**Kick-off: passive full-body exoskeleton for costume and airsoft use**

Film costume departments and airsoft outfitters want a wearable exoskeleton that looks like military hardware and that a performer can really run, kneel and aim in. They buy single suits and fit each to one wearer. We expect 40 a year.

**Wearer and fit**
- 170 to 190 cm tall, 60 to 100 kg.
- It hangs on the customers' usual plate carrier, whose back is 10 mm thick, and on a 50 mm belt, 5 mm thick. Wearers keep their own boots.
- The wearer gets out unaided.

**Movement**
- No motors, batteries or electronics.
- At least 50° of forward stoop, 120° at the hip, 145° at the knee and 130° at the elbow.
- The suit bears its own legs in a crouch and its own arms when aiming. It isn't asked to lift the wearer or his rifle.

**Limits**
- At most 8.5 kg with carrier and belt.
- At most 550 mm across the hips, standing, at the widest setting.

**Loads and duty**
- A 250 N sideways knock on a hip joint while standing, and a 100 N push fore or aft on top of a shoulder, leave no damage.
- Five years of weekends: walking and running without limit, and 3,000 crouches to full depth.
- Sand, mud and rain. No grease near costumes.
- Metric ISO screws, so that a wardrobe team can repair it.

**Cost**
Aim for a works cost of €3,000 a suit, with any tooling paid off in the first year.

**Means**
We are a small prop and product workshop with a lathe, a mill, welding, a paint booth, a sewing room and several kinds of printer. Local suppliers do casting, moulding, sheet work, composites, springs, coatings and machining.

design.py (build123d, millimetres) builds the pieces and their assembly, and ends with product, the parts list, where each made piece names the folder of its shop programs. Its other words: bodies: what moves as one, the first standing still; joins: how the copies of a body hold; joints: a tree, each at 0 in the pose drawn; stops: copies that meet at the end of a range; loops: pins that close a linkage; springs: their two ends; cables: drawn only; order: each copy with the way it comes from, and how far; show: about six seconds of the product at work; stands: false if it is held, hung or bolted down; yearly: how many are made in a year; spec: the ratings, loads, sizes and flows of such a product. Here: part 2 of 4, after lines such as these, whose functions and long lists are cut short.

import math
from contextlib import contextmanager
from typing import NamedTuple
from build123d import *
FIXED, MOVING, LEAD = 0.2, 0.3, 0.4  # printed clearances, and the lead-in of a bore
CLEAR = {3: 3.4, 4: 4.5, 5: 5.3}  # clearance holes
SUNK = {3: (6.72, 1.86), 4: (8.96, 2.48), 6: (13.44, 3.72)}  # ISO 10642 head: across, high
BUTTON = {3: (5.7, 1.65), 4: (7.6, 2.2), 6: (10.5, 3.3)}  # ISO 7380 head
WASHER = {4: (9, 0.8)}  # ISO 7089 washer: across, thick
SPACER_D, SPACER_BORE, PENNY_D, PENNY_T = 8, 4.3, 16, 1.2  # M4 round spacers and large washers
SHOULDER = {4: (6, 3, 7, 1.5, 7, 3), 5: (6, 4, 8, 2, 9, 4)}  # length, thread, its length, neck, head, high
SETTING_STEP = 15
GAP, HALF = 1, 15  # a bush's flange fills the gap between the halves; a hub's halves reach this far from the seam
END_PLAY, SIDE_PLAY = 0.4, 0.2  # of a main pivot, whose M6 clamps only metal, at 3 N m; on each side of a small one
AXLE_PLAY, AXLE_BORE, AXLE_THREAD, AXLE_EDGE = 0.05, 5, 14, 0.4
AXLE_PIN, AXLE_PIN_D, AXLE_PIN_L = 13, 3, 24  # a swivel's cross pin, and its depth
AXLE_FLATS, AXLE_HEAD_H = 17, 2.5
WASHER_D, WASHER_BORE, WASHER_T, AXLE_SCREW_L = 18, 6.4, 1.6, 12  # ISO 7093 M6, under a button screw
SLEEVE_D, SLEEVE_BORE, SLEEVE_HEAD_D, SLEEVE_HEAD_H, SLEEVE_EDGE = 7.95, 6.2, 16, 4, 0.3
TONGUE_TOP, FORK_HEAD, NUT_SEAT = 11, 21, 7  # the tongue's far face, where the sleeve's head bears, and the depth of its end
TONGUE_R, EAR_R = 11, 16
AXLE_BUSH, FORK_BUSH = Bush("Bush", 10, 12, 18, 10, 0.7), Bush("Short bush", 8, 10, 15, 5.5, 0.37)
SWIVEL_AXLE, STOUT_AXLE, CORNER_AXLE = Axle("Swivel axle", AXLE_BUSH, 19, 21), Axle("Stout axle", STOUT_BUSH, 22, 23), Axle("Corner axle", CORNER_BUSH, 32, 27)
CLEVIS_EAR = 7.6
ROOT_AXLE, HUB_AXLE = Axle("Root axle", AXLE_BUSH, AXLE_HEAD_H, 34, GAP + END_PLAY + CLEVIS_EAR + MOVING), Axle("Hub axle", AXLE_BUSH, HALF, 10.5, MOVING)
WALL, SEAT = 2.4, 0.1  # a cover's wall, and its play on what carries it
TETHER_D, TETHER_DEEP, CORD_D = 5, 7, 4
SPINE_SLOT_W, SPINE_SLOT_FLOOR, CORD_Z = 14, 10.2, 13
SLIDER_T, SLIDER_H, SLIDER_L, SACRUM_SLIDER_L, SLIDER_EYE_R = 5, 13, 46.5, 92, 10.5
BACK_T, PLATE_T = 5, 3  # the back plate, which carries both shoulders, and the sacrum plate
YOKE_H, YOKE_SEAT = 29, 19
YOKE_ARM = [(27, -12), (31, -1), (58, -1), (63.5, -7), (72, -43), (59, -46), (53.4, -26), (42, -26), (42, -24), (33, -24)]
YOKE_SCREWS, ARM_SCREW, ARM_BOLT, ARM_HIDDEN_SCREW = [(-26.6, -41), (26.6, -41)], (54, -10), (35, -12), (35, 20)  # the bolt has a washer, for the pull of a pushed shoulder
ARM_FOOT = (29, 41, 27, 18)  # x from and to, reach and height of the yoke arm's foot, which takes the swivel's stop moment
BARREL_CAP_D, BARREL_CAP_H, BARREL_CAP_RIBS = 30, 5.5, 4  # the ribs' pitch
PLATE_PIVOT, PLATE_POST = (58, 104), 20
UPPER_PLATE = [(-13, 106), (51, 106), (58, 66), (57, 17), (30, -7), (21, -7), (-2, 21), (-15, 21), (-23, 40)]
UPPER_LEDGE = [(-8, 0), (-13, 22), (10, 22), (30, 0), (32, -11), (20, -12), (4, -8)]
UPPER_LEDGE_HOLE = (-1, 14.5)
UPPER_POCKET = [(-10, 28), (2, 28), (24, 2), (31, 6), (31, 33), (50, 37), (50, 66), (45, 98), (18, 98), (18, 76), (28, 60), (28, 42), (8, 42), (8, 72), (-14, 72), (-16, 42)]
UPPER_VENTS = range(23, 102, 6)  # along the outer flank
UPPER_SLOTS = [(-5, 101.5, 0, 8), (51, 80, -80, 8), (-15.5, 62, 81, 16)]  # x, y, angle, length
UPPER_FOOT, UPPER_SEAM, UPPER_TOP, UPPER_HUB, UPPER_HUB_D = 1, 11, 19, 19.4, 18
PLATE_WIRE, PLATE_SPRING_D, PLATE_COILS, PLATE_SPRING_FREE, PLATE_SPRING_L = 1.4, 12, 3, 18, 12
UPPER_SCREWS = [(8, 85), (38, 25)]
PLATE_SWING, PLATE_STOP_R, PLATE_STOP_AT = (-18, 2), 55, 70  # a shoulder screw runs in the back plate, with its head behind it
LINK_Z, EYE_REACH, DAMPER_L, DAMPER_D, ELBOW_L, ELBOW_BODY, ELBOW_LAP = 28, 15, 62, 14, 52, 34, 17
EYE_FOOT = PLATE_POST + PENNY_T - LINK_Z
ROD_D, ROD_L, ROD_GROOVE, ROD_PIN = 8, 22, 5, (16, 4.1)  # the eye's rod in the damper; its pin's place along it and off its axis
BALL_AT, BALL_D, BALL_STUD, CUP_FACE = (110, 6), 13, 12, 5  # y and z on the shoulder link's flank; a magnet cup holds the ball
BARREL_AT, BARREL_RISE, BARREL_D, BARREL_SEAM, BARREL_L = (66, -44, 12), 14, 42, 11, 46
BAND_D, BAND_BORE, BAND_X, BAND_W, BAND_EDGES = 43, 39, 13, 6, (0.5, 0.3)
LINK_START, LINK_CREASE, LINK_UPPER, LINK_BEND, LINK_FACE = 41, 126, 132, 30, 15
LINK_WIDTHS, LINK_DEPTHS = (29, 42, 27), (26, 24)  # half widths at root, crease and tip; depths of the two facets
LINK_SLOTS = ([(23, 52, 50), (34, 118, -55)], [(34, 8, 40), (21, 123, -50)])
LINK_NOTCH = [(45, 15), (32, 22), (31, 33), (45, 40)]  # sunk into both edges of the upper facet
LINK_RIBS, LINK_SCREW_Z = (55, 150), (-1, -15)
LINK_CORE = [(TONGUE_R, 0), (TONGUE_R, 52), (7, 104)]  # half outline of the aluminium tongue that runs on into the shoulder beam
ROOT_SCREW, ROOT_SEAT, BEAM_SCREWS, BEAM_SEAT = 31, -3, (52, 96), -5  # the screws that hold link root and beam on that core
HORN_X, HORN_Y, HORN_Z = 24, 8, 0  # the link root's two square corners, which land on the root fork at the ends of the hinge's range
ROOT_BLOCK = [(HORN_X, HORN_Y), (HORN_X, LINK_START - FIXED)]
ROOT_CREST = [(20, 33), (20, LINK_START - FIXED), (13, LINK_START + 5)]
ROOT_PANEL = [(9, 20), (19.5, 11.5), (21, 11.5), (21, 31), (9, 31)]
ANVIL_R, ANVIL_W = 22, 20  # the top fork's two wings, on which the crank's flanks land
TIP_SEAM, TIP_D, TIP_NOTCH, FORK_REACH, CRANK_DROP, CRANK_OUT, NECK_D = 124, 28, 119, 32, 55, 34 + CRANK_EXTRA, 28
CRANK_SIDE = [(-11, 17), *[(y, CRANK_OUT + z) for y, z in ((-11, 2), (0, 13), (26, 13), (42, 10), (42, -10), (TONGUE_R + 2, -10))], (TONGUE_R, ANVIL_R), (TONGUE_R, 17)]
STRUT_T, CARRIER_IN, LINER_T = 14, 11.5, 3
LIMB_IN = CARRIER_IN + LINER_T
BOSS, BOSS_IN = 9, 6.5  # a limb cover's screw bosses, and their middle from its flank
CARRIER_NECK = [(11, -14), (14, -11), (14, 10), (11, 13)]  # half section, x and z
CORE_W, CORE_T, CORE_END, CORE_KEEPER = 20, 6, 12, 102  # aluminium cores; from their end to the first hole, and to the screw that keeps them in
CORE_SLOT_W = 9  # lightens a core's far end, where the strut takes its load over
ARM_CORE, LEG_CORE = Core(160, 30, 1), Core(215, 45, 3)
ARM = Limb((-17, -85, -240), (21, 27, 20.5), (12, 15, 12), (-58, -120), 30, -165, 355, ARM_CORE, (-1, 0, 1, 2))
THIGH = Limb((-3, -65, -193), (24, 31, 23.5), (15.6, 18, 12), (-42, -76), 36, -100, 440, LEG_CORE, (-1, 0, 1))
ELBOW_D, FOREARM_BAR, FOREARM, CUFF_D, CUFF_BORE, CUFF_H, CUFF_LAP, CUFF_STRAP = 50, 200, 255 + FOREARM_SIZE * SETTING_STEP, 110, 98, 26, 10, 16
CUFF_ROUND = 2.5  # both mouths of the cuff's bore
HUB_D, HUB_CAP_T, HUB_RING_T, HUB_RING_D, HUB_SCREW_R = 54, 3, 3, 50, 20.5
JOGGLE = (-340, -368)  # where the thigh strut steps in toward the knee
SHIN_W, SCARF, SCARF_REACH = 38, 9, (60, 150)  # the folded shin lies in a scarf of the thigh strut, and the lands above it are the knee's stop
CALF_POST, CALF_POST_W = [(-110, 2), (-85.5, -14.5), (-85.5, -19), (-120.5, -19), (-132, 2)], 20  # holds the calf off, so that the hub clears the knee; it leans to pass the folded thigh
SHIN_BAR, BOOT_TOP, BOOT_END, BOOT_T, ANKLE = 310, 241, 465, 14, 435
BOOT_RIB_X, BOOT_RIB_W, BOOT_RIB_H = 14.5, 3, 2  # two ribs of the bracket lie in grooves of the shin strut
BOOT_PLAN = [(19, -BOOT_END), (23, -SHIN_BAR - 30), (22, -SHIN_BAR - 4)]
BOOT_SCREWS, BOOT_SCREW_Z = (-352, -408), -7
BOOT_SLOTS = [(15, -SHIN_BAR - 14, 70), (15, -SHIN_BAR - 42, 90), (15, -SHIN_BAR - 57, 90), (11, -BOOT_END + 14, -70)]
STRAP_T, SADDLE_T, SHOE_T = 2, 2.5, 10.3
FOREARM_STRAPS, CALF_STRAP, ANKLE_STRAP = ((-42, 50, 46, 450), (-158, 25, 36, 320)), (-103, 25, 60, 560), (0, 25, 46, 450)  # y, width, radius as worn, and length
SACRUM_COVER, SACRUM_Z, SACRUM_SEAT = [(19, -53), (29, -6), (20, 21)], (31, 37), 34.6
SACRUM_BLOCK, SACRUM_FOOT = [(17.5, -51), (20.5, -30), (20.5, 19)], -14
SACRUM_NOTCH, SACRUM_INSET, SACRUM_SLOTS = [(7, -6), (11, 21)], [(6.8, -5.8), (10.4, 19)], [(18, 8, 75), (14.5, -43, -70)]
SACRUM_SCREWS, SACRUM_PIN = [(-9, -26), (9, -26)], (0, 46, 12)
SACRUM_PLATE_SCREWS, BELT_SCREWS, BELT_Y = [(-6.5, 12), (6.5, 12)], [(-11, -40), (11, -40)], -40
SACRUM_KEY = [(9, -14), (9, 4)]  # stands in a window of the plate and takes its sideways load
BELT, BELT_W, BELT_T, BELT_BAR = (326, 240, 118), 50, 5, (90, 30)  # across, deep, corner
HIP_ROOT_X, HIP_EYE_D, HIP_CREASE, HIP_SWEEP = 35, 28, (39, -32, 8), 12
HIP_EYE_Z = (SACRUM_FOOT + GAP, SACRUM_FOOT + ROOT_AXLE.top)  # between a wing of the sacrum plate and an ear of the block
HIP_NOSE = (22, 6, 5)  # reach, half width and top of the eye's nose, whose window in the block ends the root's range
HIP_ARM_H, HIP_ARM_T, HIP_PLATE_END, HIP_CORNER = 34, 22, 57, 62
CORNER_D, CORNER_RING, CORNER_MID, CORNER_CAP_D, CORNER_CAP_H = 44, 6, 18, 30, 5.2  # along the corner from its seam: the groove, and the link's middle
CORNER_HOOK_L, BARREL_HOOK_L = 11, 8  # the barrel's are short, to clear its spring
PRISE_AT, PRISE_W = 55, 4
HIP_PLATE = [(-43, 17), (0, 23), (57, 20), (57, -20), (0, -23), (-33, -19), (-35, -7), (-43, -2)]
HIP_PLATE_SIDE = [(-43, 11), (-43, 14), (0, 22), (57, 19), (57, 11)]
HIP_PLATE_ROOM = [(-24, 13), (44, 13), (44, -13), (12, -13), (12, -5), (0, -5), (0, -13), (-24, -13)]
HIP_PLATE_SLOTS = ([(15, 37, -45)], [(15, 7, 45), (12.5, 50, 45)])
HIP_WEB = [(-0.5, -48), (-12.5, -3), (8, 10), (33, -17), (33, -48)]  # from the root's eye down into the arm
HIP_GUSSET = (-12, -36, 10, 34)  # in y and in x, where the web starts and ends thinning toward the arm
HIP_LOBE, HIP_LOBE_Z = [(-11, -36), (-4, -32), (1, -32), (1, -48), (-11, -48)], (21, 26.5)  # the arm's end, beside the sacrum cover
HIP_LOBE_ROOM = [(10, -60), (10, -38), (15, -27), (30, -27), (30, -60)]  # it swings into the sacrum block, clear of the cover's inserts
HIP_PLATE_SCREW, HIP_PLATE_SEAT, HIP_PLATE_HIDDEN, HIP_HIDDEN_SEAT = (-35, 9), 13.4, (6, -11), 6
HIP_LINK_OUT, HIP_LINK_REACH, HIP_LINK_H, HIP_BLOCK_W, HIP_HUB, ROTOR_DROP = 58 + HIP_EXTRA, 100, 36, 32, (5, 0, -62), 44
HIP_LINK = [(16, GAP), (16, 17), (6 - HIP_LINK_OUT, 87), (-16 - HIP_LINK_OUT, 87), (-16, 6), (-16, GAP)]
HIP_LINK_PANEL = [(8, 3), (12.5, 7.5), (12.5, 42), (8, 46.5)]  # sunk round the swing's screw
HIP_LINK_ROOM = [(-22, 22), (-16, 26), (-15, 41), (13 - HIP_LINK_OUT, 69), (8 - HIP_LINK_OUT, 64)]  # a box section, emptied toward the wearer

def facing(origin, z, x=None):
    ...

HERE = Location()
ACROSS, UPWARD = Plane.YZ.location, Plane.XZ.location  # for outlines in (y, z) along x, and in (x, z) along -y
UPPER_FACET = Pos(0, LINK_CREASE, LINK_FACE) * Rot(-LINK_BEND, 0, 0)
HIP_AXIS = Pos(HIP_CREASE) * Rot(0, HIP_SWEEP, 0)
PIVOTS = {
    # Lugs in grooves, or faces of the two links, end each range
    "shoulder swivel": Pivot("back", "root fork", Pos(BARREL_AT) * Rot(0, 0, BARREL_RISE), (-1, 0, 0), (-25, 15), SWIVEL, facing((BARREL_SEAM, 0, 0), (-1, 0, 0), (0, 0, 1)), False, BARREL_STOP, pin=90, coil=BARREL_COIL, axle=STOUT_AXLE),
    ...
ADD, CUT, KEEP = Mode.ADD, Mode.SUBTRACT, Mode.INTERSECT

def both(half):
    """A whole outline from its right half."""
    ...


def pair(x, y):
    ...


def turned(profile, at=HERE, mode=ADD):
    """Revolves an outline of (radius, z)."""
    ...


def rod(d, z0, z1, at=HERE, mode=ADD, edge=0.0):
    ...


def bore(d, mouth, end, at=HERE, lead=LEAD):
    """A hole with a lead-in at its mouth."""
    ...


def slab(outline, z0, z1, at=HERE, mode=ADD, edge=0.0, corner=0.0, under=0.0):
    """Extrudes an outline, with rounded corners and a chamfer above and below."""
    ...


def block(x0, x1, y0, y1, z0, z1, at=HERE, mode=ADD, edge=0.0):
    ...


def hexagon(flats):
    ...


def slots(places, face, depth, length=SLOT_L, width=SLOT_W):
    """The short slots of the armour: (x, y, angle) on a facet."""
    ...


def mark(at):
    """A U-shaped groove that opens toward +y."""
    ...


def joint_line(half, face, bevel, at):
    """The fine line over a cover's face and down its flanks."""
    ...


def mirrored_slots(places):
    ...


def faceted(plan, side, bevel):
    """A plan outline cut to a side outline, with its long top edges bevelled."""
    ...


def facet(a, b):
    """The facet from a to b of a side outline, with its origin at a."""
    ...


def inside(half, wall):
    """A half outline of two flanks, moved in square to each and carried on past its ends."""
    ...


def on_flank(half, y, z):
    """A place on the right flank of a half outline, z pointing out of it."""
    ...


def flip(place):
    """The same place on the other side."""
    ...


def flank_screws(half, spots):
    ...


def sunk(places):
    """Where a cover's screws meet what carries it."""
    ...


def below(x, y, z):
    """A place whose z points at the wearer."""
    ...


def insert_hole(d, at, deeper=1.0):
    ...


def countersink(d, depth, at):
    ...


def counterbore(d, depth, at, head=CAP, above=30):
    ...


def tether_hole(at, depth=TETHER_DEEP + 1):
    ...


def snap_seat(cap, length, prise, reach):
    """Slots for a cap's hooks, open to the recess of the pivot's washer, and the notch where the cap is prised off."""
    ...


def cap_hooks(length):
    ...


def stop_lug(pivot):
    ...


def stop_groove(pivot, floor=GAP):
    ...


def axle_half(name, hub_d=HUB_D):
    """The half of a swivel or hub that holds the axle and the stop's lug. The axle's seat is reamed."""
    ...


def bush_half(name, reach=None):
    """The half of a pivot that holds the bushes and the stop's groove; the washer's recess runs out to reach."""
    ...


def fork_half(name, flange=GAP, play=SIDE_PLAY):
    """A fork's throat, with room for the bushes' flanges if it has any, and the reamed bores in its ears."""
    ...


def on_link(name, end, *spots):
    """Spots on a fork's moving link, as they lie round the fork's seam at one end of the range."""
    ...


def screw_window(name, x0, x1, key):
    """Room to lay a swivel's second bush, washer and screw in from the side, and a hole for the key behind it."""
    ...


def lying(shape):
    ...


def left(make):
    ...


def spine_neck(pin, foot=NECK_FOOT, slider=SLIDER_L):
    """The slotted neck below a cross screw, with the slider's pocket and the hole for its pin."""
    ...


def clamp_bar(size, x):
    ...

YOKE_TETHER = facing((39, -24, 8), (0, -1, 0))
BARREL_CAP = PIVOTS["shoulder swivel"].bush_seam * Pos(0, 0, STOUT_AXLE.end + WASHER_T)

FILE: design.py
def make_right_yoke_arm():
    barrel, (x0, x1, reach, high) = PIVOTS["shoulder swivel"].bush_seam, ARM_FOOT
    with BuildPart() as part:
        slab(YOKE_ARM, 0, YOKE_H, edge=1.5)
        block(x0, x1, -8, reach, 0, high)
        with BuildPart(mode=Mode.PRIVATE) as collar:  # the leg runs on round the barrel
            with BuildSketch(Plane.XY.offset(6)):
                Circle(BARREL_D / 2 + 1)
                with Locations((YOKE_H / 2 - BARREL_AT[2], BARREL_D / 2 - 1)):
                    Rectangle(YOKE_H, 8, align=(Align.CENTER, Align.MIN))
                offset(amount=12)
                offset(amount=-12)
            extrude(amount=11.5)
        add(barrel * collar.part)
        block(-40, 40, -25, 25, -20, GAP, barrel, CUT)
        rod(BARREL_D, GAP, STOUT_AXLE.top - 4, barrel, edge=0.8)
        rod(BARREL_D - 6, STOUT_AXLE.top - 6, STOUT_AXLE.top + 5, barrel, edge=1.2)
        rim = BARREL_SEAM - BAND_X + MOVING
        turned([(BAND_BORE / 2 + MOVING, 2), (BAND_BORE / 2 + MOVING, rim), (BARREL_D / 2, rim), (BARREL_D / 2, 2)], barrel)  # keeps sand from the spring
        bush_half("shoulder swivel", STOUT_AXLE.top + 6)
        rod(BARREL_CAP_D + FIXED, 0, 3, BARREL_CAP, CUT)
        snap_seat(BARREL_CAP, BARREL_HOOK_L, -PRISE_AT, BARREL_D / 2)
        counterbore(4, 30, Pos(*ARM_SCREW, YOKE_SEAT))
        counterbore(4, 30, Pos(*ARM_BOLT, YOKE_SEAT - WASHER[4][1]), WASHER)
        insert_hole(4, below(*ARM_HIDDEN_SCREW, 0), 2)
        tether_hole(YOKE_TETHER)
    return part.part


def make_left_yoke_arm():
    return left(make_right_yoke_arm)


def make_barrel_cap():
    """The ribbed cap over the barrel's screw."""
    r = BARREL_CAP_D / 2
    with BuildPart() as part:
        turned([(0, 0), (r - LEAD, 0), (r, LEAD), (r, BARREL_CAP_H - 2), (r - 2, BARREL_CAP_H), (0, BARREL_CAP_H)])
        rod(WASHER_D + 1, 0, BUTTON[6][1] + MOVING, mode=CUT)
        slots([(0, BARREL_CAP_RIBS * (k + 0.5), 0) for k in range(-3, 3)], Pos(0, 0, BARREL_CAP_H), 0.8, 2 * BARREL_CAP_D, 1.6)
        cap_hooks(BARREL_HOOK_L)
    return part.part


# ================================================================ upper plates and side links
PLATE_STOP = Rot(0, 0, PLATE_STOP_AT) * below(PLATE_STOP_R, 0, SHOULDER[5][0] - BACK_T - SIDE_PLAY)  # its insert stands 0.2 out of the base


def make_right_plate_base():
    with BuildPart() as part:
        slab(UPPER_PLATE, UPPER_FOOT, UPPER_SEAM, edge=1, corner=2)
        slab(UPPER_LEDGE, UPPER_FOOT, UPPER_SEAM - 3)
        rod(UPPER_HUB_D, UPPER_FOOT, UPPER_HUB)
        bore(PLATE_SPRING_D + 2 * MOVING, UPPER_HUB, PLATE_POST - PLATE_SPRING_L)
        bore(SPACER_D + MOVING, PLATE_POST - PLATE_SPRING_L, 0, lead=0.2)
        slab(UPPER_POCKET, UPPER_FOOT + 2, 20, mode=CUT)
        bore(4, UPPER_SEAM - 3, UPPER_FOOT + 2, Pos(UPPER_LEDGE_HOLE))
        insert_hole(4, PLATE_STOP, 2)
        for y in UPPER_VENTS:
            block(-6, 1, -1.2, 1.2, -1.5, 1, on_flank(UPPER_PLATE[1:4], y, UPPER_SEAM), CUT)
        for x, y in UPPER_SCREWS:
            countersink(3, UPPER_SEAM, below(x, y, UPPER_FOOT))
    return part.part


def make_left_plate_base():
    return left(make_right_plate_base)


def make_right_plate_lid():
    face = Pos(0, 0, UPPER_TOP)
    with BuildPart() as part:
        slab(UPPER_PLATE, UPPER_SEAM, UPPER_TOP, edge=1.8, corner=2, under=0.6)
        for *place, length in UPPER_SLOTS:
            slots([place], face, 3, length)
        slots([(15, 102, 0)], face, 1.5, 30, 1.2)
        slab(UPPER_POCKET, 0, UPPER_TOP - 4, mode=CUT)
        for x, y in UPPER_SCREWS:
            insert_hole(3, below(x, y, UPPER_SEAM), 1.6)
    return part.part


def make_left_plate_lid():
    return left(make_right_plate_lid)


def make_damper_eye():
    """Turns freely on top of the plate's post; the damper swivels on its rod."""
    r, neck, groove = ROD_D / 2, ROD_GROOVE / 2, EYE_REACH + ROD_PIN[0]
    shank = [(0, 0), (6.5, 0), (6.5, EYE_REACH - 1), (5.7, EYE_REACH - SIDE_PLAY), (r, EYE_REACH - SIDE_PLAY)]
    end = [(r, EYE_REACH + ROD_L - 0.6), (r - 0.6, EYE_REACH + ROD_L), (0, EYE_REACH + ROD_L)]
    with BuildPart() as part:
        turned([*shank, (r, groove - 1.8), (neck, groove - 1.8), (neck, groove + 1.8), (r, groove + 1.8), *end], Rot(-90, 0, 0))
        rod(UPPER_HUB_D, EYE_FOOT + SIDE_PLAY, 7, edge=1)
        bore(5 + MOVING, EYE_FOOT + SIDE_PLAY, 7)
        rod(10, EYE_FOOT + SHOULDER[5][0] - SIDE_PLAY, 8, mode=CUT)
    return part.part


DAMPER_PIN = Pos(-5, ROD_PIN[0], -ROD_PIN[1]) * ACROSS


def make_damper():
    """A link in the shape of a damper. It turns on its rod, and so lets the elbow link follow the ball fore and aft."""
    reach, r = DAMPER_L - EYE_REACH, DAMPER_D / 2
    with BuildPart() as part:
        turned([(0, 0), (r - 0.6, 0), (r, 0.6), (r, reach - ELBOW_LAP - 2), (r - 2, reach - ELBOW_LAP), (0, reach - ELBOW_LAP)], Rot(-90, 0, 0))
        block(-4, 4, reach - ELBOW_LAP - 3, reach, SIDE_PLAY, 5)
        rod(12, SIDE_PLAY, SHOULDER[4][0] - SIDE_PLAY, Pos(0, reach, 0), edge=0.6)
        bore(4 + MOVING, SHOULDER[4][0] - SIDE_PLAY, 0, Pos(0, reach, 0), 0.3)
        bore(ROD_D + MOVING, 0, ROD_L + 0.5, Rot(-90, 0, 0))
        rod(3, -r, 2 * r, DAMPER_PIN, CUT)
        slab([(-2, 10), (2, 10), (0, 15)], r - 0.8, r + 1, mode=CUT)
    return part.part


def make_right_elbow_link():
    with BuildPart() as part:
        rod(15, -9, 0, edge=1)
        block(-6, 6, 0, ELBOW_LAP + 4, -6.5, 0)
        turned([(0, ELBOW_LAP), (4.5, ELBOW_LAP), (6.8, ELBOW_LAP + 2), (6.8, ELBOW_BODY - 1), (5.8, ELBOW_BODY), (0, ELBOW_BODY)], Rot(-90, 0, 0))
        rod(6, 5, 12, Pos(0, 0, -4.5) * ACROSS, edge=1)
        insert_hole(3, HERE, 3)
        insert_hole(4, facing((0, ELBOW_BODY, 0), (0, 1, 0)))
    return part.part


def make_left_elbow_link():
    return left(make_right_elbow_link)


# ================================================================ shoulder
def make_right_root_fork():
    spigot, r = (BAND_BORE - MOVING) / 2, BARREL_D / 2
    with BuildPart() as part:
        x = BAND_X + BAND_W
        turned([(0, BARREL_SEAM), (spigot - LEAD, BARREL_SEAM), (spigot, BARREL_SEAM + LEAD), (spigot, x), (r, x), (r, x + 4), (r - 1.5, x + 4), (r - 1.5, x + 5.5), (r - 0.5, x + 5.5), (r - 0.5, x + 8), (r - 4, x + 10), (0, x + 10)], ACROSS)
        slab([(x + 8, -15), (BARREL_L, -EAR_R), (BARREL_L, EAR_R - 1), (x + 8, 12)], -HALF + 1, 17, edge=1.5, under=1.5)
        rod(2 * EAR_R, -HALF, FORK_HEAD + SLEEVE_HEAD_H, Pos(BARREL_L, 0, 0), edge=1.5)
        rod(10, EAR_R - 4, EAR_R + 8, Pos(BARREL_L, 0, -7) * Rot(0, 0, 25) * UPWARD, edge=1.5)
        inner, outer = (on_link("shoulder hinge", end, (0, HORN_Y), (x, HORN_Y), (x, HORN_Y - 6)) for end, x in ((0, 2 - HORN_X), (1, HORN_X - 2)))
        for land in ([*inner[:2], (x + 5.5 - BARREL_L, r - 3), (x + 5.5 - BARREL_L, 0)], [*outer, (0, -EAR_R)]):
            slab(land, HORN_Z, LINK_FACE - 1, Pos(BARREL_L, 0, 0))
        fork_half("shoulder hinge", 0, MOVING)  # its tongue is plate as rolled
        axle_half("shoulder swivel")
    return part.part


def make_left_root_fork():
    return left(make_right_root_fork)


def make_barrel_band():
    with BuildPart() as part:
        rod(BAND_D, 0, BAND_W, edge=BAND_EDGES[0])
        rod(BAND_BORE, 0, BAND_W, mode=CUT)
        chamfer(part.edges().filter_by(GeomType.CIRCLE).group_by(SortBy.RADIUS)[0].sort_by(Axis.Z)[-1], BAND_EDGES[1])
    return part.part


LINK_END = (UPPER_FACET * Pos(0, LINK_UPPER, 0)).position
LINK_PLAN = list(zip(LINK_WIDTHS, (LINK_START, LINK_CREASE, LINK_END.Y)))
LINK_PLACES = flank_screws(LINK_PLAN, zip(LINK_RIBS, LINK_SCREW_Z))
LINK_TETHER = on_flank(LINK_PLAN, 214, -50)
BALL_SEAT = flip(on_flank(LINK_PLAN, *BALL_AT))
BALL = BALL_SEAT * Pos(0, 0, BALL_STUD)
ROOT_TETHER = facing((20, 20.8, -4.5), (0.68, -0.73, 0))
ROOT_FOOT = LINK_FACE - LINK_DEPTHS[0] + 2

LINK_CORE_THREADS = {4: [(0, ROOT_SCREW)], 5: [(0, y) for y in BEAM_SCREWS]}


def link_body(inset, past=0.0):
    """The shoulder cover's outside or, inset, the room under it."""
    bend = math.tan(math.radians(LINK_BEND / 2))
    tip = [(UPPER_FACET * Pos(0, LINK_UPPER + past, z)).position for z in (-inset, -LINK_DEPTHS[1] - past)]
    foot = LINK_DEPTHS[0] + past
    side = [(LINK_START - past, LINK_FACE - foot), (LINK_START - past, LINK_FACE - inset), (LINK_CREASE - inset * bend, LINK_FACE - inset), *[(p.Y, p.Z) for p in tip], (LINK_CREASE - foot * bend, LINK_FACE - foot)]
    return faceted(both(inside(LINK_PLAN, inset)), side, 1 if inset else 2.2)


def make_link_core():
    """The tongue of the shoulder's hinge. Its faces bear on the fork's ears, and it carries the arm into the beam."""
    with BuildPart() as part:
        with BuildSketch(Plane.XY.offset(GAP)) as sketch:
            Polygon(*both(LINK_CORE), align=None)
            fillet(sketch.vertices().group_by(Axis.Y)[-1], 3)
            Circle(TONGUE_R)
            Circle(FORK_BUSH.outside / 2, mode=CUT)
            for thread, spots in LINK_CORE_THREADS.items():
                with Locations(*spots):
                    Circle(thread / 2, mode=CUT)  # tapped
        extrude(amount=TONGUE_TOP - GAP)
    return part.part


def make_link_root():
    """A sleeve on the link's core. Below its horns it is cut back, to pass the root fork and to take the tether."""
    with BuildPart() as part:
        slab(both(ROOT_BLOCK), ROOT_FOOT, LINK_FACE - 1, edge=1.2, under=1)
        slab(both([(HORN_X + 1, 0), (HORN_X + 1, 25.5), (16.5, 17.5)]), ROOT_FOOT, HORN_Z, mode=CUT)
        rod(2 * EAR_R + 1, ROOT_FOOT, LINK_FACE, mode=CUT)
        slab(both(ROOT_CREST), LINK_FACE - WALL, LINK_FACE + 0.5, edge=0.8)
        block(-7, 7, 21, 31, LINK_FACE - 1.8, 20, mode=CUT)
        for side in (1, -1):
            slab([(side * x, y) for x, y in ROOT_PANEL], LINK_FACE - 1.8, 20, mode=CUT)
        slab(both([(13, 36), (10, LINK_START + 1.5)]), LINK_FACE - 0.1, 20, mode=CUT)
        block(-TONGUE_R - FIXED, TONGUE_R + FIXED, 0, LINK_START, GAP, TONGUE_TOP + MOVING, mode=CUT)
        counterbore(4, GAP - ROOT_SEAT, below(0, ROOT_SCREW, ROOT_SEAT))
        for place in (ROOT_TETHER, flip(ROOT_TETHER)):
            tether_hole(place)
    return part.part


def make_right_shoulder_beam():
    tip = PIVOTS["top swivel"].bush_seam
    with BuildPart() as part:
        block(-17, 17, LINK_START, 250, -90, 20)
        for y in LINK_RIBS:
            block(-50, 50, y - 5, y + 5, -40, 20)
        block(-30, 30, 206, 250, -90, 20)
        block(-50, 0, BALL_AT[0] - 6, BALL_AT[0] + 6, BALL_AT[1] - 7, 20)
        add(link_body(WALL + SEAT), mode=KEEP)
        block(-40, 40, -40, 40, -20, GAP, tip, CUT)
        with BuildPart(mode=Mode.PRIVATE) as boss:  # flattened where it passes under the cover
            rod(TIP_D, GAP, SWIVEL_AXLE.top + 1, edge=0.6)
            block(LINK_FACE - WALL - SEAT, 20, -20, 20, TIP_SEAM - TIP_NOTCH - MOVING, 30, mode=CUT)
        add(tip * boss.part)
        insert_hole(4, *sunk([BALL_SEAT]), 0.5)
        slab(both([(x + FIXED, y + FIXED) for x, y in LINK_CORE]), GAP, 20, mode=CUT)
        block(-21, 21, 30, LINK_START + 5.5, LINK_FACE - WALL - MOVING, 20, mode=CUT)
        block(-12, 12, BEAM_SCREWS[0] + 8, BEAM_SCREWS[1] - 8, -20, GAP - 2, mode=CUT)
        block(-13.5, 13.5, 4, TIP_SEAM - 52, -40, -6, UPPER_FACET, CUT)
        for y in BEAM_SCREWS:
            counterbore(5, GAP - BEAM_SEAT, below(0, y, BEAM_SEAT))
        for place in sunk(LINK_PLACES):
            insert_hole(3, place, 1.5)
        bush_half("top swivel")
        screw_window("top swivel", -20, 9.5, 190)
        tether_hole(LINK_TETHER, 12)
    return part.part


def make_left_shoulder_beam():
    return left(make_right_shoulder_beam)


def make_right_shoulder_cover():
    lower = Pos(0, 0, LINK_FACE)
    with BuildPart() as part:
        add(link_body(0))
        add(link_body(WALL, 2), mode=CUT)
        slab(both([(20.4, LINK_START - 1), (20.4, LINK_START), (13.2, LINK_START + 5.4)]), 10, 20, mode=CUT)
        slab(both([(12.5, LINK_START + 5), (8, LINK_START + 13)]), LINK_FACE - 1, 20, mode=CUT)
        block(-TIP_D / 2 - 0.5, TIP_D / 2 + 0.5, TIP_NOTCH, 140, -10, 5, UPPER_FACET, CUT)
        bore(CLEAR[4], 0, -WALL - 1, BALL_SEAT)
        for place in LINK_PLACES:
            countersink(3, WALL + 1, place)
        tether_hole(LINK_TETHER, WALL + 1)
        block(-30, 0, -TETHER_D / 2, TETHER_D / 2, -WALL - 1, 1, LINK_TETHER, CUT)  # the cover lifts off past the tether
        slots(mirrored_slots(LINK_SLOTS[0]), lower, WALL + 0.5)
        slots(mirrored_slots(LINK_SLOTS[1]), UPPER_FACET, WALL + 0.5)
        mark(UPPER_FACET * Pos(0, 5, 0))
        mark(lower * Pos(0, LINK_CREASE - 8, 0) * Rot(0, 0, 180))
        joint_line(LINK_WIDTHS[1], LINK_FACE, 2.2, Pos(0, LINK_CREASE, 0))
        for side in (1, -1):
            slab([(side * x, y) for x, y in LINK_NOTCH], -1, 1, UPPER_FACET, CUT)
    return part.part


def make_left_shoulder_cover():
    return left(make_right_shoulder_cover)


def make_right_top_fork():
    ears = PIVOTS["shoulder lift"].axle_seam
    with BuildPart() as part:
        turned([(0, 0), (TIP_D / 2 - 0.6, 0), (TIP_D / 2, 0.6), (TIP_D / 2, 8), (TIP_D / 2 - 1, 9), (TIP_D / 2, 10), (TIP_D / 2, FORK_REACH - 8), (0, FORK_REACH - 8)], Rot(-90, 0, 0))
        rod(2 * EAR_R, -HALF, FORK_HEAD + SLEEVE_HEAD_H, ears, edge=2.5)
        for z in (-7.5, FORK_HEAD - 2):
            turned([(EAR_R - 1, z), (EAR_R + 0.01, z - 0.8), (EAR_R + 0.01, z + 0.8)], ears, CUT)
        middle = (GAP + TONGUE_TOP) / 2
        for end, side, reach in ((0, -1, ANVIL_R - 4), (1, 1, ANVIL_R)):  # the anvils bear 38 N m overhead and 60 behind the wearer
            wing = [*on_link("shoulder lift", end, (side * TONGUE_R, 0), (side * TONGUE_R, reach), (side * (TONGUE_R + 4), reach)), (10 - FORK_REACH, -side * (TIP_D / 2 - 1)), (10 - FORK_REACH, 0)]
            slab(wing, middle - ANVIL_W / 2, middle + ANVIL_W / 2, ears, edge=0.6, under=0.6)
        fork_half("shoulder lift")
        axle_half("top swivel")
    return part.part


def make_left_top_fork():
    return left(make_right_top_fork)


def make_crank():
    tongue = PIVOTS["shoulder lift"].seam
    with BuildPart() as part:
        slab(CRANK_SIDE, -10, 10, ACROSS, edge=1.5, under=1.5)
        (y0, top), (y1, _) = CRANK_SIDE[2:4]
        block(-13, 13, y0, y1, top - 4, top, edge=0.8)  # the square plate on its elbow
        rod(NECK_D, -SWIVEL_AXLE.seat - 1, 0, PIVOTS["arm twist"].axle_seam, edge=0.8)
        rod(2 * TONGUE_R, GAP, TONGUE_TOP, tongue)
        block(-TONGUE_R, TONGUE_R, 0, 19, GAP, TONGUE_TOP, tongue)
        bore(FORK_BUSH.outside, GAP, TONGUE_TOP, tongue)
        bore(FORK_BUSH.outside, TONGUE_TOP, GAP, tongue)
        axle_half("arm twist")
    return part.part


# ================================================================ limbs
def limb_screws(limb, depth):
    """The four screws that draw a limb's cover down on its liner."""
    plan = list(zip(limb.widths, limb.stations))
    return [below(x, y, -depth) for boss in limb.bosses for x, y in pair(on_flank(plan, boss, 0).position.X - BOSS_IN, boss)]


def limb_bosses(limb, play=0.0, mode=ADD):
    for x, y, _ in (place.position for place in limb_screws(limb, 0)):
        block(*sorted((x - math.copysign(BOSS / 2 + play, x), 2 * x)), y - BOSS / 2 - play, y + BOSS / 2 + play, -CARRIER_IN - play, 30, mode=mode)


def limb_body(limb, inset=0.0):
    """A limb cover's outside or, inset, the room under it."""
    top, crease, end = limb.stations
    foot, bevel = -LIMB_IN - (inset > 0), 0.8 if inset else 2
    with BuildPart() as body:
        for y, half, face in zip((top - inset, crease, end + inset), limb.widths, limb.faces):
            with BuildSketch(Plane.XZ.offset(-y)):
                Polygon(*both([(half - inset, foot), (half - inset, face - inset - bevel), (half - inset - bevel, face - inset)]), align=None)
        loft(ruled=True)
    return body.part


def core_holes(end, core, way, pairs=1):
    """The holes for the screws that join a strut to the next piece; way is the direction into the strut from its open end."""
    return sorted(end + way * (CORE_END + SETTING_STEP * k + y) for k in range(pairs) for y in (0, core.span))


def core_threads(core):
    return [(0, y) for y in (*core_holes(0, core, 1, core.pairs), CORE_KEEPER)]


def keeper(end, way, z):
    """The screw in a strut's inner face that holds its core while the length is set."""
    return below(0, end + way * CORE_KEEPER, z - STRUT_T / 2)


def core_tunnel(end, core, way, z, past=5, pairs=1):
    block(-CORE_W / 2 - FIXED, CORE_W / 2 + FIXED, *sorted((end - way, end + way * (core.length + 0.5))), z - CORE_T / 2, z + CORE_T / 2 + 2 * MOVING, mode=CUT)
    rod(5, z - 10, z, Pos(0, end + way * (core.length - 4)), CUT)  # lets powder and water out
    countersink(4, STRUT_T / 2, keeper(end, way, z))
    for y in core_holes(end, core, way, pairs):
        rod(CLEAR[4], z - 10, z + past, Pos(0, y), CUT)


def bar(w, y0, y1, z0, z1):
    slab(both([(w / 2 - 1, z0), (w / 2, z0 + 1), (w / 2, z1 - 2), (w / 2 - 2, z1)]), -y1, -y0, UPWARD)


def saddle(y, width, z, half=12):
    """A bridge on a strut's inner face for a strap to pass under."""
    block(-half, half, y - width / 2 - 5, y + width / 2 + 5, z - STRAP_T - MOVING - SADDLE_T, z + 1, edge=1)
    block(-half, half, y - width / 2 - 1, y + width / 2 + 1, z - STRAP_T - MOVING, z, mode=CUT)


def setting_holes(limb):
    return sorted({y + SETTING_STEP * k for y in core_holes(limb.strut_top, limb.core, -1) for k in limb.settings})


def limb_carrier(limb, twist):
    w, top = limb.strut_w / 2, limb.stations[0]
    with BuildPart() as part:
        block(-w - 2.8, w + 2.8, limb.stations[2], top, -CARRIER_IN, STRUT_T / 2 + 2.4)
        block(-w + 4, w - 4, limb.bosses[0] - 14, limb.bosses[0] - 8, 0, 20)  # carries the cover's roof
        add(limb_body(limb, WALL + SEAT), mode=KEEP)
        limb_bosses(limb, FIXED, CUT)
        slab(both(CARRIER_NECK), GAP, HALF + 1.7, UPWARD)
        block(-NECK_D / 2, NECK_D / 2, -HALF - 8, -HALF + 2, -CARRIER_IN, STRUT_T / 2 + 2.4)
        block(-w - FIXED, w + FIXED, limb.stations[2], limb.strut_top + SETTING_STEP * max(limb.settings) + 1, -STRUT_T / 2, STRUT_T / 2 + MOVING, mode=CUT)
        block(-w + 5, w - 5, limb.strut_top + SETTING_STEP * max(limb.settings) + 5, limb.bosses[0] - 8, -20, STRUT_T / 2, mode=CUT)
        bush_half(twist)
        screw_window(twist, -20, 20, 150)
        for y in setting_holes(limb):
            bore(CLEAR[4], 0, -5, below(0, y, -CARRIER_IN))
    return part.part


def limb_liner(limb):
    """The inner face of a limb's armour, with the row of holes that sets its length."""
    with BuildPart() as part:
        block(-40, 40, limb.stations[2], 0, -LIMB_IN, -CARRIER_IN)
        add(limb_body(limb, WALL + FIXED), mode=KEEP)
        block(-NECK_D / 2 - FIXED, NECK_D / 2 + FIXED, -HALF - 2, 1, -20, 0, mode=CUT)
        for y in setting_holes(limb):
            countersink(4, LINER_T + 1, below(0, y, -LIMB_IN))
        for place in limb_screws(limb, LIMB_IN):
            countersink(3, LINER_T + 1, place)
    return part.part


def limb_facets(limb):
    top, crease, end = zip(limb.stations, limb.faces)
    return facet(crease, top), facet(end, crease)


def limb_cover(limb):
    top, crease, end = limb.stations
    upper, lower = limb_facets(limb)
    with BuildPart() as part:
        with BuildPart(mode=Mode.PRIVATE) as room:
            add(limb_body(limb, WALL))
            limb_bosses(limb, mode=CUT)
        add(limb_body(limb))
        add(room.part, mode=CUT)
        block(-NECK_D / 2 - MOVING, NECK_D / 2 + MOVING, top - 4, top + 1, -20, limb.faces[0] - WALL, mode=CUT)
        block(-limb.strut_w / 2 - MOVING, limb.strut_w / 2 + MOVING, end - 1, end + 4, -20, STRUT_T / 2 + MOVING, mode=CUT)
        for place in limb_screws(limb, CARRIER_IN):
            insert_hole(3, place)
        slots(mirrored_slots([(limb.widths[0] - 8, top - crease - 9, 60), (limb.widths[1] - 9, 9, -55)]), upper, WALL + 0.5)
        slots(mirrored_slots([(limb.widths[1] - 9, crease - end - 9, 55), (limb.widths[2] - 8, 10, 80)]), lower, WALL + 0.5)
        mark(upper * Pos(0, 5, 0))
        mark(lower * Pos(0, crease - end - 7, 0) * Rot(0, 0, 180))
        joint_line(limb.widths[1], limb.faces[1], 2, Pos(0, crease, 0))
        for side in (1, -1):
            w, y = limb.widths[1], crease - end
            slab([(side * x, y - k) for x, k in ((w + 2, 16), (w - 9, 23), (w - 10, 36), (w + 2, 44))], -1, 1, lower, CUT)
    return part.part


ARM_TETHER = limb_facets(ARM)[0] * Pos(0, 30, 0)
ARM_BIGHTS = (-92, -64)  # how far down behind the arm its slack hangs, right and left


def make_arm_carrier():
    with BuildPart() as part:
        add(limb_carrier(ARM, "arm twist"))
        rod(13, -WALL - 13, 0, ARM_TETHER, CUT)  # the tether's knot
    return part.part


def make_arm_cover():
    with BuildPart() as part:
        add(limb_cover(ARM))
        tether_hole(ARM_TETHER, WALL + 1)
        slots([(0, 0, 90)], ARM_TETHER, 0.8, 16, 10)  # the dimple round it
    return part.part


def make_arm_liner():
    return lying(limb_liner(ARM))


def make_thigh_liner():
    return lying(limb_liner(THIGH))


def make_thigh_carrier():
    return limb_carrier(THIGH, "thigh twist")


def make_thigh_cover():
    return limb_cover(THIGH)


def strut_core(core):
    with BuildPart() as part:
        with BuildSketch(Plane.XY.offset(-CORE_T / 2)):
            with Locations((0, core.length / 2)):
                RectangleRounded(CORE_W, core.length, 3)
            with Locations(*core_threads(core)):
                Circle(2, mode=CUT)  # tapped M4
            with Locations((0, (CORE_KEEPER + core.length) / 2)):
                SlotOverall(core.length - CORE_KEEPER - 16, CORE_SLOT_W, rotation=90, mode=CUT)
        extrude(amount=CORE_T)
    return part.part


def make_arm_core():
    return strut_core(ARM_CORE)


def make_leg_core():
    return strut_core(LEG_CORE)


def make_right_arm_strut():
    hub = PIVOTS["elbow"].bush_seam
    with BuildPart() as part:
        bar(ARM.strut_w, -ARM.length, ARM.strut_top, -STRUT_T / 2, STRUT_T / 2)
        flare = [(6, -STRUT_T / 2), (6, 13), (26, 13), (55, STRUT_T / 2 - 1), (55, -STRUT_T / 2)]
        add(Pos(0, -ARM.length, 0) * faceted(both([(22, 6), (ARM.strut_w / 2 - 1, 55)]), flare, 1.5))
        rod(ELBOW_D, GAP, HALF, hub, edge=0.5)
        rod(ELBOW_D - 4, HALF - 2, HALF + 7, hub, edge=2)
        turned([(12, HALF + 4), (12, HALF + 8), (19, HALF + 8), (18, HALF + 4)], hub, CUT)
        core_tunnel(ARM.strut_top, ARM_CORE, -1, 0, STRUT_T)
        bush_half("elbow", HALF + 8)
    return part.part


def make_left_arm_strut():
    return left(make_right_arm_strut)


FOREARM_Z = -GAP - STRUT_T / 2


def make_forearm_strut():
    with BuildPart() as part:
        bar(ARM.strut_w, -FOREARM_BAR, 0, -HALF, -GAP)
        rod(ELBOW_D, -HALF, 0, edge=0.5)
        core_tunnel(-FOREARM_BAR, ARM_CORE, 1, FOREARM_Z)
        saddle(*FOREARM_STRAPS[0][:2], -HALF)
        axle_half("elbow", ELBOW_D)
    return part.part


CUFF_AT = Pos(0, -FOREARM, -GAP - CUFF_D / 2) * UPWARD
CUFF_GROOVE = CUFF_D / 2 - STRAP_T


def make_wrist_cuff():
    """The tab ramps down to the bore, and both mouths are rounded, so that a gloved hand slides through."""
    y, width = FOREARM_STRAPS[1][:2]
    r, h, s, w = CUFF_D / 2, CUFF_H / 2, CUFF_STRAP / 2 + 0.5, ARM.strut_w / 2
    top, end, bore_z = y + width / 2 + 6, s + 0.5 - FOREARM, CUFF_BORE / 2 - r - GAP
    lap = [(top, -HALF), (top, -HALF - CUFF_LAP), (-FOREARM_BAR - 6, -HALF - CUFF_LAP), (h - FOREARM, bore_z), (end, bore_z), (end, -GAP - 0.5), (-FOREARM_BAR - FIXED, -GAP - 0.5), (-FOREARM_BAR - FIXED, -HALF)]
    with BuildPart() as part:
        with BuildPart(mode=Mode.PRIVATE) as hoop:
            rod(CUFF_D, -h, h, edge=1.5)
            rod(CUFF_BORE, -h, h, mode=CUT)
            fillet(hoop.edges().filter_by(GeomType.CIRCLE).group_by(SortBy.RADIUS)[0], CUFF_ROUND)
        add(CUFF_AT * hoop.part)
        slab(lap, -w, w, ACROSS, edge=1, under=1)
        saddle(y, width, -HALF - CUFF_LAP)
        turned([(CUFF_GROOVE, -s), (r + 1, -s), (r + 1, s), (CUFF_GROOVE, s)], CUFF_AT, CUT)
        for y in core_holes(-FOREARM_BAR, ARM_CORE, 1):
            countersink(4, CUFF_LAP + 1, below(0, y, -HALF - CUFF_LAP))
            rod(SUNK[4][0] + 1, 0.5, 6, below(0, y, -HALF - CUFF_LAP), CUT)
    return part.part


def make_right_thigh_strut():
    hub, t, step = PIVOTS["knee"].axle_seam, STRUT_T / 2, STRUT_T + GAP
    side = [(THIGH.strut_top, -t), (THIGH.strut_top, t), (JOGGLE[0], t), (JOGGLE[1], t - step - GAP), (-THIGH.length, t - step - GAP), (-THIGH.length, -t - step - GAP), (JOGGLE[1] + 6, -t - step - GAP), (JOGGLE[0] + 6, -t)]
    with BuildPart() as part:
        slab(side, -THIGH.strut_w / 2, THIGH.strut_w / 2, ACROSS, edge=1.2, under=1.2)
        rod(HUB_D, -HALF, 0, hub, edge=0.5)
        core_tunnel(THIGH.strut_top, LEG_CORE, -1, 0, STRUT_T)
        slots([(0, -265, 90)], Pos(0, 0, t), 1, 24, 5)
        folded, w = PIVOTS["knee"].rest * PIVOTS["knee"].turn(PIVOTS["knee"].limits[1]), SHIN_W / 2
        slab([(-w, HALF + 1), (-w, GAP + SCARF - 0.7), (SCARF - w - 0.7, 0), (w, 0), (w, HALF + 1)], *SCARF_REACH, folded * UPWARD, CUT)
        axle_half("knee")
    return part.part


def make_left_thigh_strut():
    return left(make_right_thigh_strut)


HUB_SCREWS = [Rot(0, 0, 90 + 120 * k) * Pos(HUB_SCREW_R, 0, 0) for k in range(3)]
SHIN_Z, CALF_Z = GAP + STRUT_T / 2, min(z for _, z in CALF_POST)


def outer_hub(name, at):
    rod(HUB_D, GAP, HALF, at, edge=0.5)
    bush_half(name, HALF)
    for place in HUB_SCREWS:
        insert_hole(3, at * place * Pos(0, 0, HALF), 0.8)


def boot_ribs(y0, y1, play=0.0, mode=ADD):
    for x, _ in pair(BOOT_RIB_X, 0):
        block(x - BOOT_RIB_W / 2 - play, x + BOOT_RIB_W / 2 + play, y0, y1, -1, GAP + BOOT_RIB_H + play, mode=mode)


def make_right_shin_strut():
    with BuildPart() as part:
        bar(SHIN_W, -SHIN_BAR, 0, GAP, HALF)
        slab([(-SHIN_W / 2, GAP), (-SHIN_W / 2, GAP + SCARF), (SCARF - SHIN_W / 2, GAP)], *SCARF_REACH, UPWARD, CUT)
        outer_hub("knee", HERE)
        core_tunnel(-SHIN_BAR, LEG_CORE, 1, SHIN_Z, pairs=LEG_CORE.pairs)
        boot_ribs(-SHIN_BAR - 1, SETTING_STEP * (LEG_CORE.pairs - 1) - BOOT_TOP + 1, FIXED, CUT)
        slab(CALF_POST, -CALF_POST_W / 2, CALF_POST_W / 2, ACROSS, edge=1, under=1)
        saddle(*CALF_STRAP[:2], CALF_Z, CALF_POST_W / 2)
    return part.part


def make_left_shin_strut():
    return left(make_right_shin_strut)


def hub_centre(play):
    """The three-cornered boss in the middle of a hub's ring."""
    return [((15 + play) * math.cos(math.radians(a)), (15 + play) * math.sin(math.radians(a))) for k in range(3) for a in (120 * k + 12, 120 * k + 48)]


def make_hub_cap():
    with BuildPart() as part:
        rod(HUB_D, 0, HUB_CAP_T, edge=0.8)
        slab(hub_centre(0), 1, HUB_CAP_T + HUB_RING_T - 0.6, edge=0.8)
        bore(WASHER_D + 1, 0, 1.4)
        for place in HUB_SCREWS:
            rod(CLEAR[3], -1, 5, place, CUT)
    return part.part


def make_hub_ring():
    with BuildPart() as part:
        turned([(0, 0), (HUB_RING_D / 2, 0), (HUB_RING_D / 2, HUB_RING_T - 0.6), (HUB_RING_D / 2 - 0.6, HUB_RING_T), (0, HUB_RING_T)])
        slab(hub_centre(MOVING), -1, 5, mode=CUT)
        for place in HUB_SCREWS:
            countersink(3, 4, place * Pos(0, 0, HUB_RING_T))
    return part.part


BOOT_FOOT = GAP - BOOT_T
BOOT_PLACES = flank_screws(BOOT_PLAN, [(y, BOOT_SCREW_Z) for y in BOOT_SCREWS])
BOOT_HOLES = core_holes(-SHIN_BAR, LEG_CORE, 1)  # the longest of the three settings


def make_boot_bracket():
    w, top = THIGH.strut_w / 2, BOOT_PLAN[2][1]
    with BuildPart() as part:
        slab(both(inside(BOOT_PLAN, WALL + SEAT)), BOOT_FOOT, GAP - FIXED - WALL)
        block(-30, 30, WALL + FIXED - BOOT_END, top + 2, -20, 20, mode=KEEP)
        block(-w, w, top + FIXED, -BOOT_TOP, BOOT_FOOT, GAP, edge=1)
        boot_ribs(-SHIN_BAR, -BOOT_TOP - 1)
        slab(both([(10, 19 - ANKLE), (11.5, top - 12)]), BOOT_FOOT + 4.5, 5, mode=CUT, corner=3)
        for y in BOOT_HOLES:
            countersink(4, BOOT_T + 1, below(0, y, BOOT_FOOT))
        for place in sunk(BOOT_PLACES):
            insert_hole(3, place, 1.5)
        insert_hole(4, below(0, -ANKLE, BOOT_FOOT))
        stop_groove(PIVOTS["ankle"], 0)
    return part.part


def make_boot_cover():
    face = GAP - FIXED  # it passes under the shin strut at the shorter settings
    with BuildPart() as part:
        with BuildPart(mode=Mode.PRIVATE) as room:
            slab(both(inside(BOOT_PLAN, WALL)), BOOT_FOOT - 1, face - WALL)
            block(-30, 30, WALL - BOOT_END, 0, -20, 20, mode=KEEP)
        slab(both(BOOT_PLAN), BOOT_FOOT, face, edge=1.2)
        add(room.part, mode=CUT)
        slots(mirrored_slots(BOOT_SLOTS), Pos(0, 0, face), WALL + 0.5)
        for place in BOOT_PLACES:
            countersink(3, WALL + 1, place)
    return part.part


def make_ankle_shoe():
    # Lets the boot's strap rock on the bracket
    w = ANKLE_STRAP[1] / 2 + 1
    with BuildPart() as part:
        block(-16, 16, -w - 5, w + 5, -SHOE_T - STRAP_T - MOVING - SADDLE_T, -SIDE_PLAY, edge=1.5)
        block(-17, 17, -w, w, -SHOE_T - STRAP_T - MOVING, -SHOE_T, mode=CUT)
        stop_lug(PIVOTS["ankle"])
        bore(5 + MOVING, -SIDE_PLAY, -10)
        rod(10, -20, SIDE_PLAY - SHOULDER[5][0], mode=CUT)
    return part.part


# ================================================================ hip frame
def make_sacrum_plate():
    """Its wings hold the heads of the root axles, in front of the hip arms' eyes."""
    with BuildPart() as part:
        with BuildSketch(Plane.XY.offset(-PLATE_T)) as sketch:
            Polygon(*both(SACRUM_BLOCK), align=None)
            SlotCenterToCenter(2 * HIP_ROOT_X, HIP_EYE_D)
            fillet([v for v in sketch.vertices() if abs(v.X) < HIP_ROOT_X - 1], 2)
            with Locations(*SACRUM_PLATE_SCREWS, *BELT_SCREWS):
                Circle(CLEAR[4] / 2, mode=CUT)
            with Locations(*pair(HIP_ROOT_X, 0)):
                Polygon(*hexagon(AXLE_FLATS + MOVING), align=None, mode=CUT)
            Polygon(*both(SACRUM_KEY), align=None, mode=CUT)
        extrude(amount=PLATE_T, dir=(0, 0, 1))
    return part.part


def make_belt_bar():
    return clamp_bar(BELT_BAR, BELT_SCREWS[1][0])

def make_sacrum_block():
    pin, root, (reach, w, top) = Pos(SACRUM_PIN), PIVOTS["hip root"], HIP_NOSE
    ear = HIP_EYE_Z[1] + GAP + END_PLAY
    with BuildPart() as part:
        block(0, HIP_ROOT_X, 1 - HIP_EYE_D / 2, HIP_EYE_D / 2 - 1, ear, SACRUM_Z[0])
        rod(HIP_EYE_D, ear, SACRUM_Z[0], root.rest, edge=0.6)
        slab([(0, SACRUM_BLOCK[0][1]), *SACRUM_BLOCK, (0, SACRUM_BLOCK[-1][1])], SACRUM_FOOT, SACRUM_Z[0])
        slab(HIP_LOBE_ROOM, HIP_LOBE_Z[0] - 1, HIP_LOBE_Z[1] + 1, mode=CUT)
        for angle in (root.limits[0], 0, root.limits[1]):
            block(-reach - 1.2, 0, -w, w, SACRUM_FOOT, top + 1, root.rest * root.turn(angle), CUT)
        bore(ROOT_AXLE.bush.bore, ear, SACRUM_Z[0], root.rest)
        rod(WASHER_D + 1, ear + CLEVIS_EAR, SACRUM_Z[0], root.rest, CUT)
        mirror(about=Plane.YZ)
        (x, y0), (_, y1) = SACRUM_KEY
        slab(both([(x - SEAT, y0 + SEAT), (x - SEAT, y1 - SEAT)]), SACRUM_FOOT - PLATE_T, SACRUM_FOOT, under=0.6)
        slab(both([(15, -33), (15, -17)]), SACRUM_FOOT, 1, mode=CUT, corner=3)
        slab(both(SACRUM_INSET), SACRUM_Z[0] - 1, SACRUM_Z[1] - 1, edge=0.8)
        slots([(0, y, 55) for y in range(-12, 28, 5)], Pos(0, 0, SACRUM_Z[1] - 1), 0.6, 50, 1.2)
        spine_neck(pin, SACRUM_PIN[1] - SACRUM_BLOCK[-1][1] + 1, SACRUM_SLIDER_L)
        rod(CORD_D + 1.5, 20, 58, pin * Pos(0, 0, CORD_Z) * UPWARD, CUT)
        block(-6, 6, -19, -9, 21, 40, mode=CUT)  # the cord's knot
        for x, y in SACRUM_SCREWS:
            insert_hole(4, Pos(x, y, SACRUM_Z[0]), 2)
        for x, y in SACRUM_PLATE_SCREWS + BELT_SCREWS:
            insert_hole(4, below(x, y, SACRUM_FOOT), 1)
    return part.part


def make_sacrum_cover():
    with BuildPart() as part:
        slab(both(SACRUM_COVER), *SACRUM_Z, edge=2)
        slab(both([SACRUM_NOTCH[0], (SACRUM_NOTCH[1][0], SACRUM_NOTCH[1][1] + 0.1)]), 0, 50, mode=CUT)
        slab(both([(13, -54), (11, -51.5)]), 0, 50, mode=CUT)
        slots(mirrored_slots(SACRUM_SLOTS), Pos(0, 0, SACRUM_Z[1]), 3)
        for x, y in SACRUM_SCREWS:
            counterbore(4, 6, Pos(x, y, SACRUM_SEAT), BUTTON)
    return part.part


HIP_TETHER = HIP_AXIS * facing((42, -HIP_ARM_H / 2, 0), (0, -1, 0))
CORNER_CAP = PIVOTS["hip corner"].bush_seam * Pos(0, 0, CORNER_AXLE.end + WASHER_T)
CORNER_TETHER = PIVOTS["hip swing"].rest * facing((-8, -HIP_LINK_H / 2, 17), (0, -1, 0))


def make_right_hip_arm():
    h, t, (z0, z1), (reach, w, top) = HIP_ARM_H / 2, HIP_ARM_T / 2, HIP_EYE_Z, HIP_NOSE
    y0, y1, x0, x1 = HIP_GUSSET
    with BuildPart() as part:
        slab(HIP_WEB, z0, z1)
        slab([(y0, z0), (y1, 5), (-60, 5), (-60, z0)], -20, 40, ACROSS, CUT)
        slab([(x0, z0), (x1, 0), (x1, z0)], -20, 60, UPWARD, CUT)
        with BuildPart(mode=Mode.PRIVATE) as beam:
            block(-50, HIP_CORNER - 2, -h, h, -t, t, HIP_AXIS, edge=1.5)
            block(-30, -0.5, -60, 0, -20, 50, mode=CUT)
        add(beam.part)
        slab(HIP_LOBE, *HIP_LOBE_Z, corner=0.9, edge=0.6)
        rod(HIP_EYE_D, z0, z1, edge=0.6)
        block(-reach, 0, -w, w, z0, top, edge=0.6)
        rod(CORNER_D, HIP_PLATE_END + MOVING - HIP_CORNER, 0, PIVOTS["hip corner"].axle_seam, edge=0.6)
        bush_half("hip root")
        axle_half("hip corner")
        insert_hole(3, HIP_AXIS * Pos(*HIP_PLATE_SCREW, t), 3)
        counterbore(3, 8, HIP_AXIS * below(*HIP_PLATE_HIDDEN, HIP_HIDDEN_SEAT))
        tether_hole(HIP_TETHER)
    return part.part


def make_left_hip_arm():
    return left(make_right_hip_arm)


def make_right_hip_plate():
    along = Rot(0, 0, -90)
    with BuildPart() as part:
        add(along * faceted([(-y, x) for x, y in HIP_PLATE], HIP_PLATE_SIDE, 0))
        chamfer([f.edges().sort_by(Axis.Z)[-1] for f in part.faces() if abs(f.normal_at().Y) > 0.98], 1.5)
        slots(mirrored_slots(HIP_PLATE_SLOTS[0]), along * facet(*HIP_PLATE_SIDE[1:3]), 2.5)
        slots(mirrored_slots(HIP_PLATE_SLOTS[1]), along * facet(*HIP_PLATE_SIDE[2:4]), 2.5)
        add(along * faceted([(-y, x) for x, y in HIP_PLATE_ROOM], [(x, z - WALL) for x, z in HIP_PLATE_SIDE], 0), mode=CUT)
        joint_line(HIP_PLATE[1][1], HIP_PLATE_SIDE[2][1], 1.5, along)
        counterbore(3, 5, Pos(*HIP_PLATE_SCREW, HIP_PLATE_SEAT), BUTTON)
        insert_hole(3, below(*HIP_PLATE_HIDDEN, HIP_ARM_T / 2), 3)
    return part.part


def make_left_hip_plate():
    return left(make_right_hip_plate)


def make_right_hip_link():
    swing, h, r = PIVOTS["hip swing"].rest, HIP_LINK_H / 2, CORNER_D / 2
    end = CORNER_AXLE.end + WASHER_T + 1.2
    ring = [(r - 0.6, GAP), (r, GAP + 0.6), (r, CORNER_RING - 0.8), (r - 1.5, CORNER_RING - 0.3), (r - 1.5, CORNER_RING + 0.7), (r, CORNER_RING + 1.2)]
    with BuildPart() as part:
        turned([(0, GAP), *ring, (r, end - 7), (r - 2, end - 3), (r - 5, end), (0, end)], ACROSS)
        slab(HIP_LINK, -h, h, swing * UPWARD, edge=1.5, under=1.5)
        slab(both(HIP_LINK_PANEL), -1.2, 1, swing * Rot(0, 0, 90) * facet(*[(-x, z) for x, z in HIP_LINK[1:3]]), CUT)
        slab(HIP_LINK_ROOM, -h + 4, h - 4, swing * UPWARD, CUT)
        for x, z in ((-24, 33), (22 - HIP_LINK_OUT, 50)):
            rod(8, 0, 20, swing * facing((x, 0, z), (-1, 0, -0.7)), CUT)
        bush_half("hip swing", 50)
        bush_half("hip corner", end)
        rod(CORNER_CAP_D + FIXED, 0, 10, CORNER_CAP, CUT)
        snap_seat(CORNER_CAP, CORNER_HOOK_L, PRISE_AT, r)
        tether_hole(CORNER_TETHER, 10)
    return part.part


def make_corner_cap():
    """The low dome over the corner's screw."""
    r = CORNER_CAP_D / 2
    with BuildPart() as part:
        turned([(0, 0), (r - LEAD, 0), (r, LEAD), (r, 2), (r - 2, 3.8), (r - 7, CORNER_CAP_H), (0, CORNER_CAP_H)])
        rod(WASHER_D + 1, 0, 0.6, mode=CUT)
        rod(BUTTON[6][0] + 2, 0, BUTTON[6][1] + MOVING, mode=CUT)
        cap_hooks(CORNER_HOOK_L)
    return part.part


def make_left_hip_link():
    return left(make_right_hip_link)


def make_right_hip_block():
    hub, w, h = PIVOTS["hip"].rest, HIP_BLOCK_W / 2, HIP_LINK_H / 2
    with BuildPart() as part:
        block(-w, w, -h, h, HIP_HUB[2] + HUB_D / 2 + 1, 0, edge=2)
        block(HIP_HUB[0] + GAP, HIP_HUB[0] + HALF, -h + 1, h - 1, HIP_HUB[2], -8, edge=1.5)
        outer_hub("hip", hub)
        axle_half("hip swing")
    return part.part


def make_left_hip_block():
    return left(make_right_hip_block)


def make_right_hip_rotor():
    neck = PIVOTS["thigh twist"].axle_seam
    with BuildPart() as part:
        rod(NECK_D, -SWIVEL_AXLE.seat - 8, 0, neck, edge=0.8)
        rod(HUB_D + 2, -0.5, NECK_D, mode=CUT)  # clears the thrust ring and the outer hub
        rod(HUB_D, -HALF, 0, edge=0.5)
        axle_half("hip")
        axle_half("thigh twist")
    return part.part


def make_left_hip_rotor():
    return left(make_right_hip_rotor)


# ================================================================ turned pieces and springs
def axle(size):
    """A shank that is drilled through, and tapped M6 at its upper end."""
    r, hole, foot, end = size.d / 2, AXLE_BORE / 2, -size.seat, size.end
    turned([(hole, foot), (r - AXLE_EDGE, foot), (r, foot + AXLE_EDGE), (r, end - AXLE_EDGE), (r - AXLE_EDGE, end), (hole, end)])
    bore(6, end, end - AXLE_THREAD, lead=0.2)


def pinned_axle(size):
    with BuildPart() as part:
        axle(size)
        rod(AXLE_PIN_D, -size.d, size.d, Pos(0, 0, -AXLE_PIN) * ACROSS, CUT)
    return part.part


def headed_axle(size):
    with BuildPart() as part:
        slab(hexagon(AXLE_FLATS), -size.seat, AXLE_HEAD_H - size.seat)
        rod(AXLE_BORE, -size.seat, 0, mode=CUT)
        axle(size)
    return part.part


def make_swivel_axle():
    return pinned_axle(SWIVEL_AXLE)


def make_stout_axle():
    return pinned_axle(STOUT_AXLE)


def make_corner_axle():
    return pinned_axle(CORNER_AXLE)


def make_hub_axle():
    return headed_axle(HUB_AXLE)
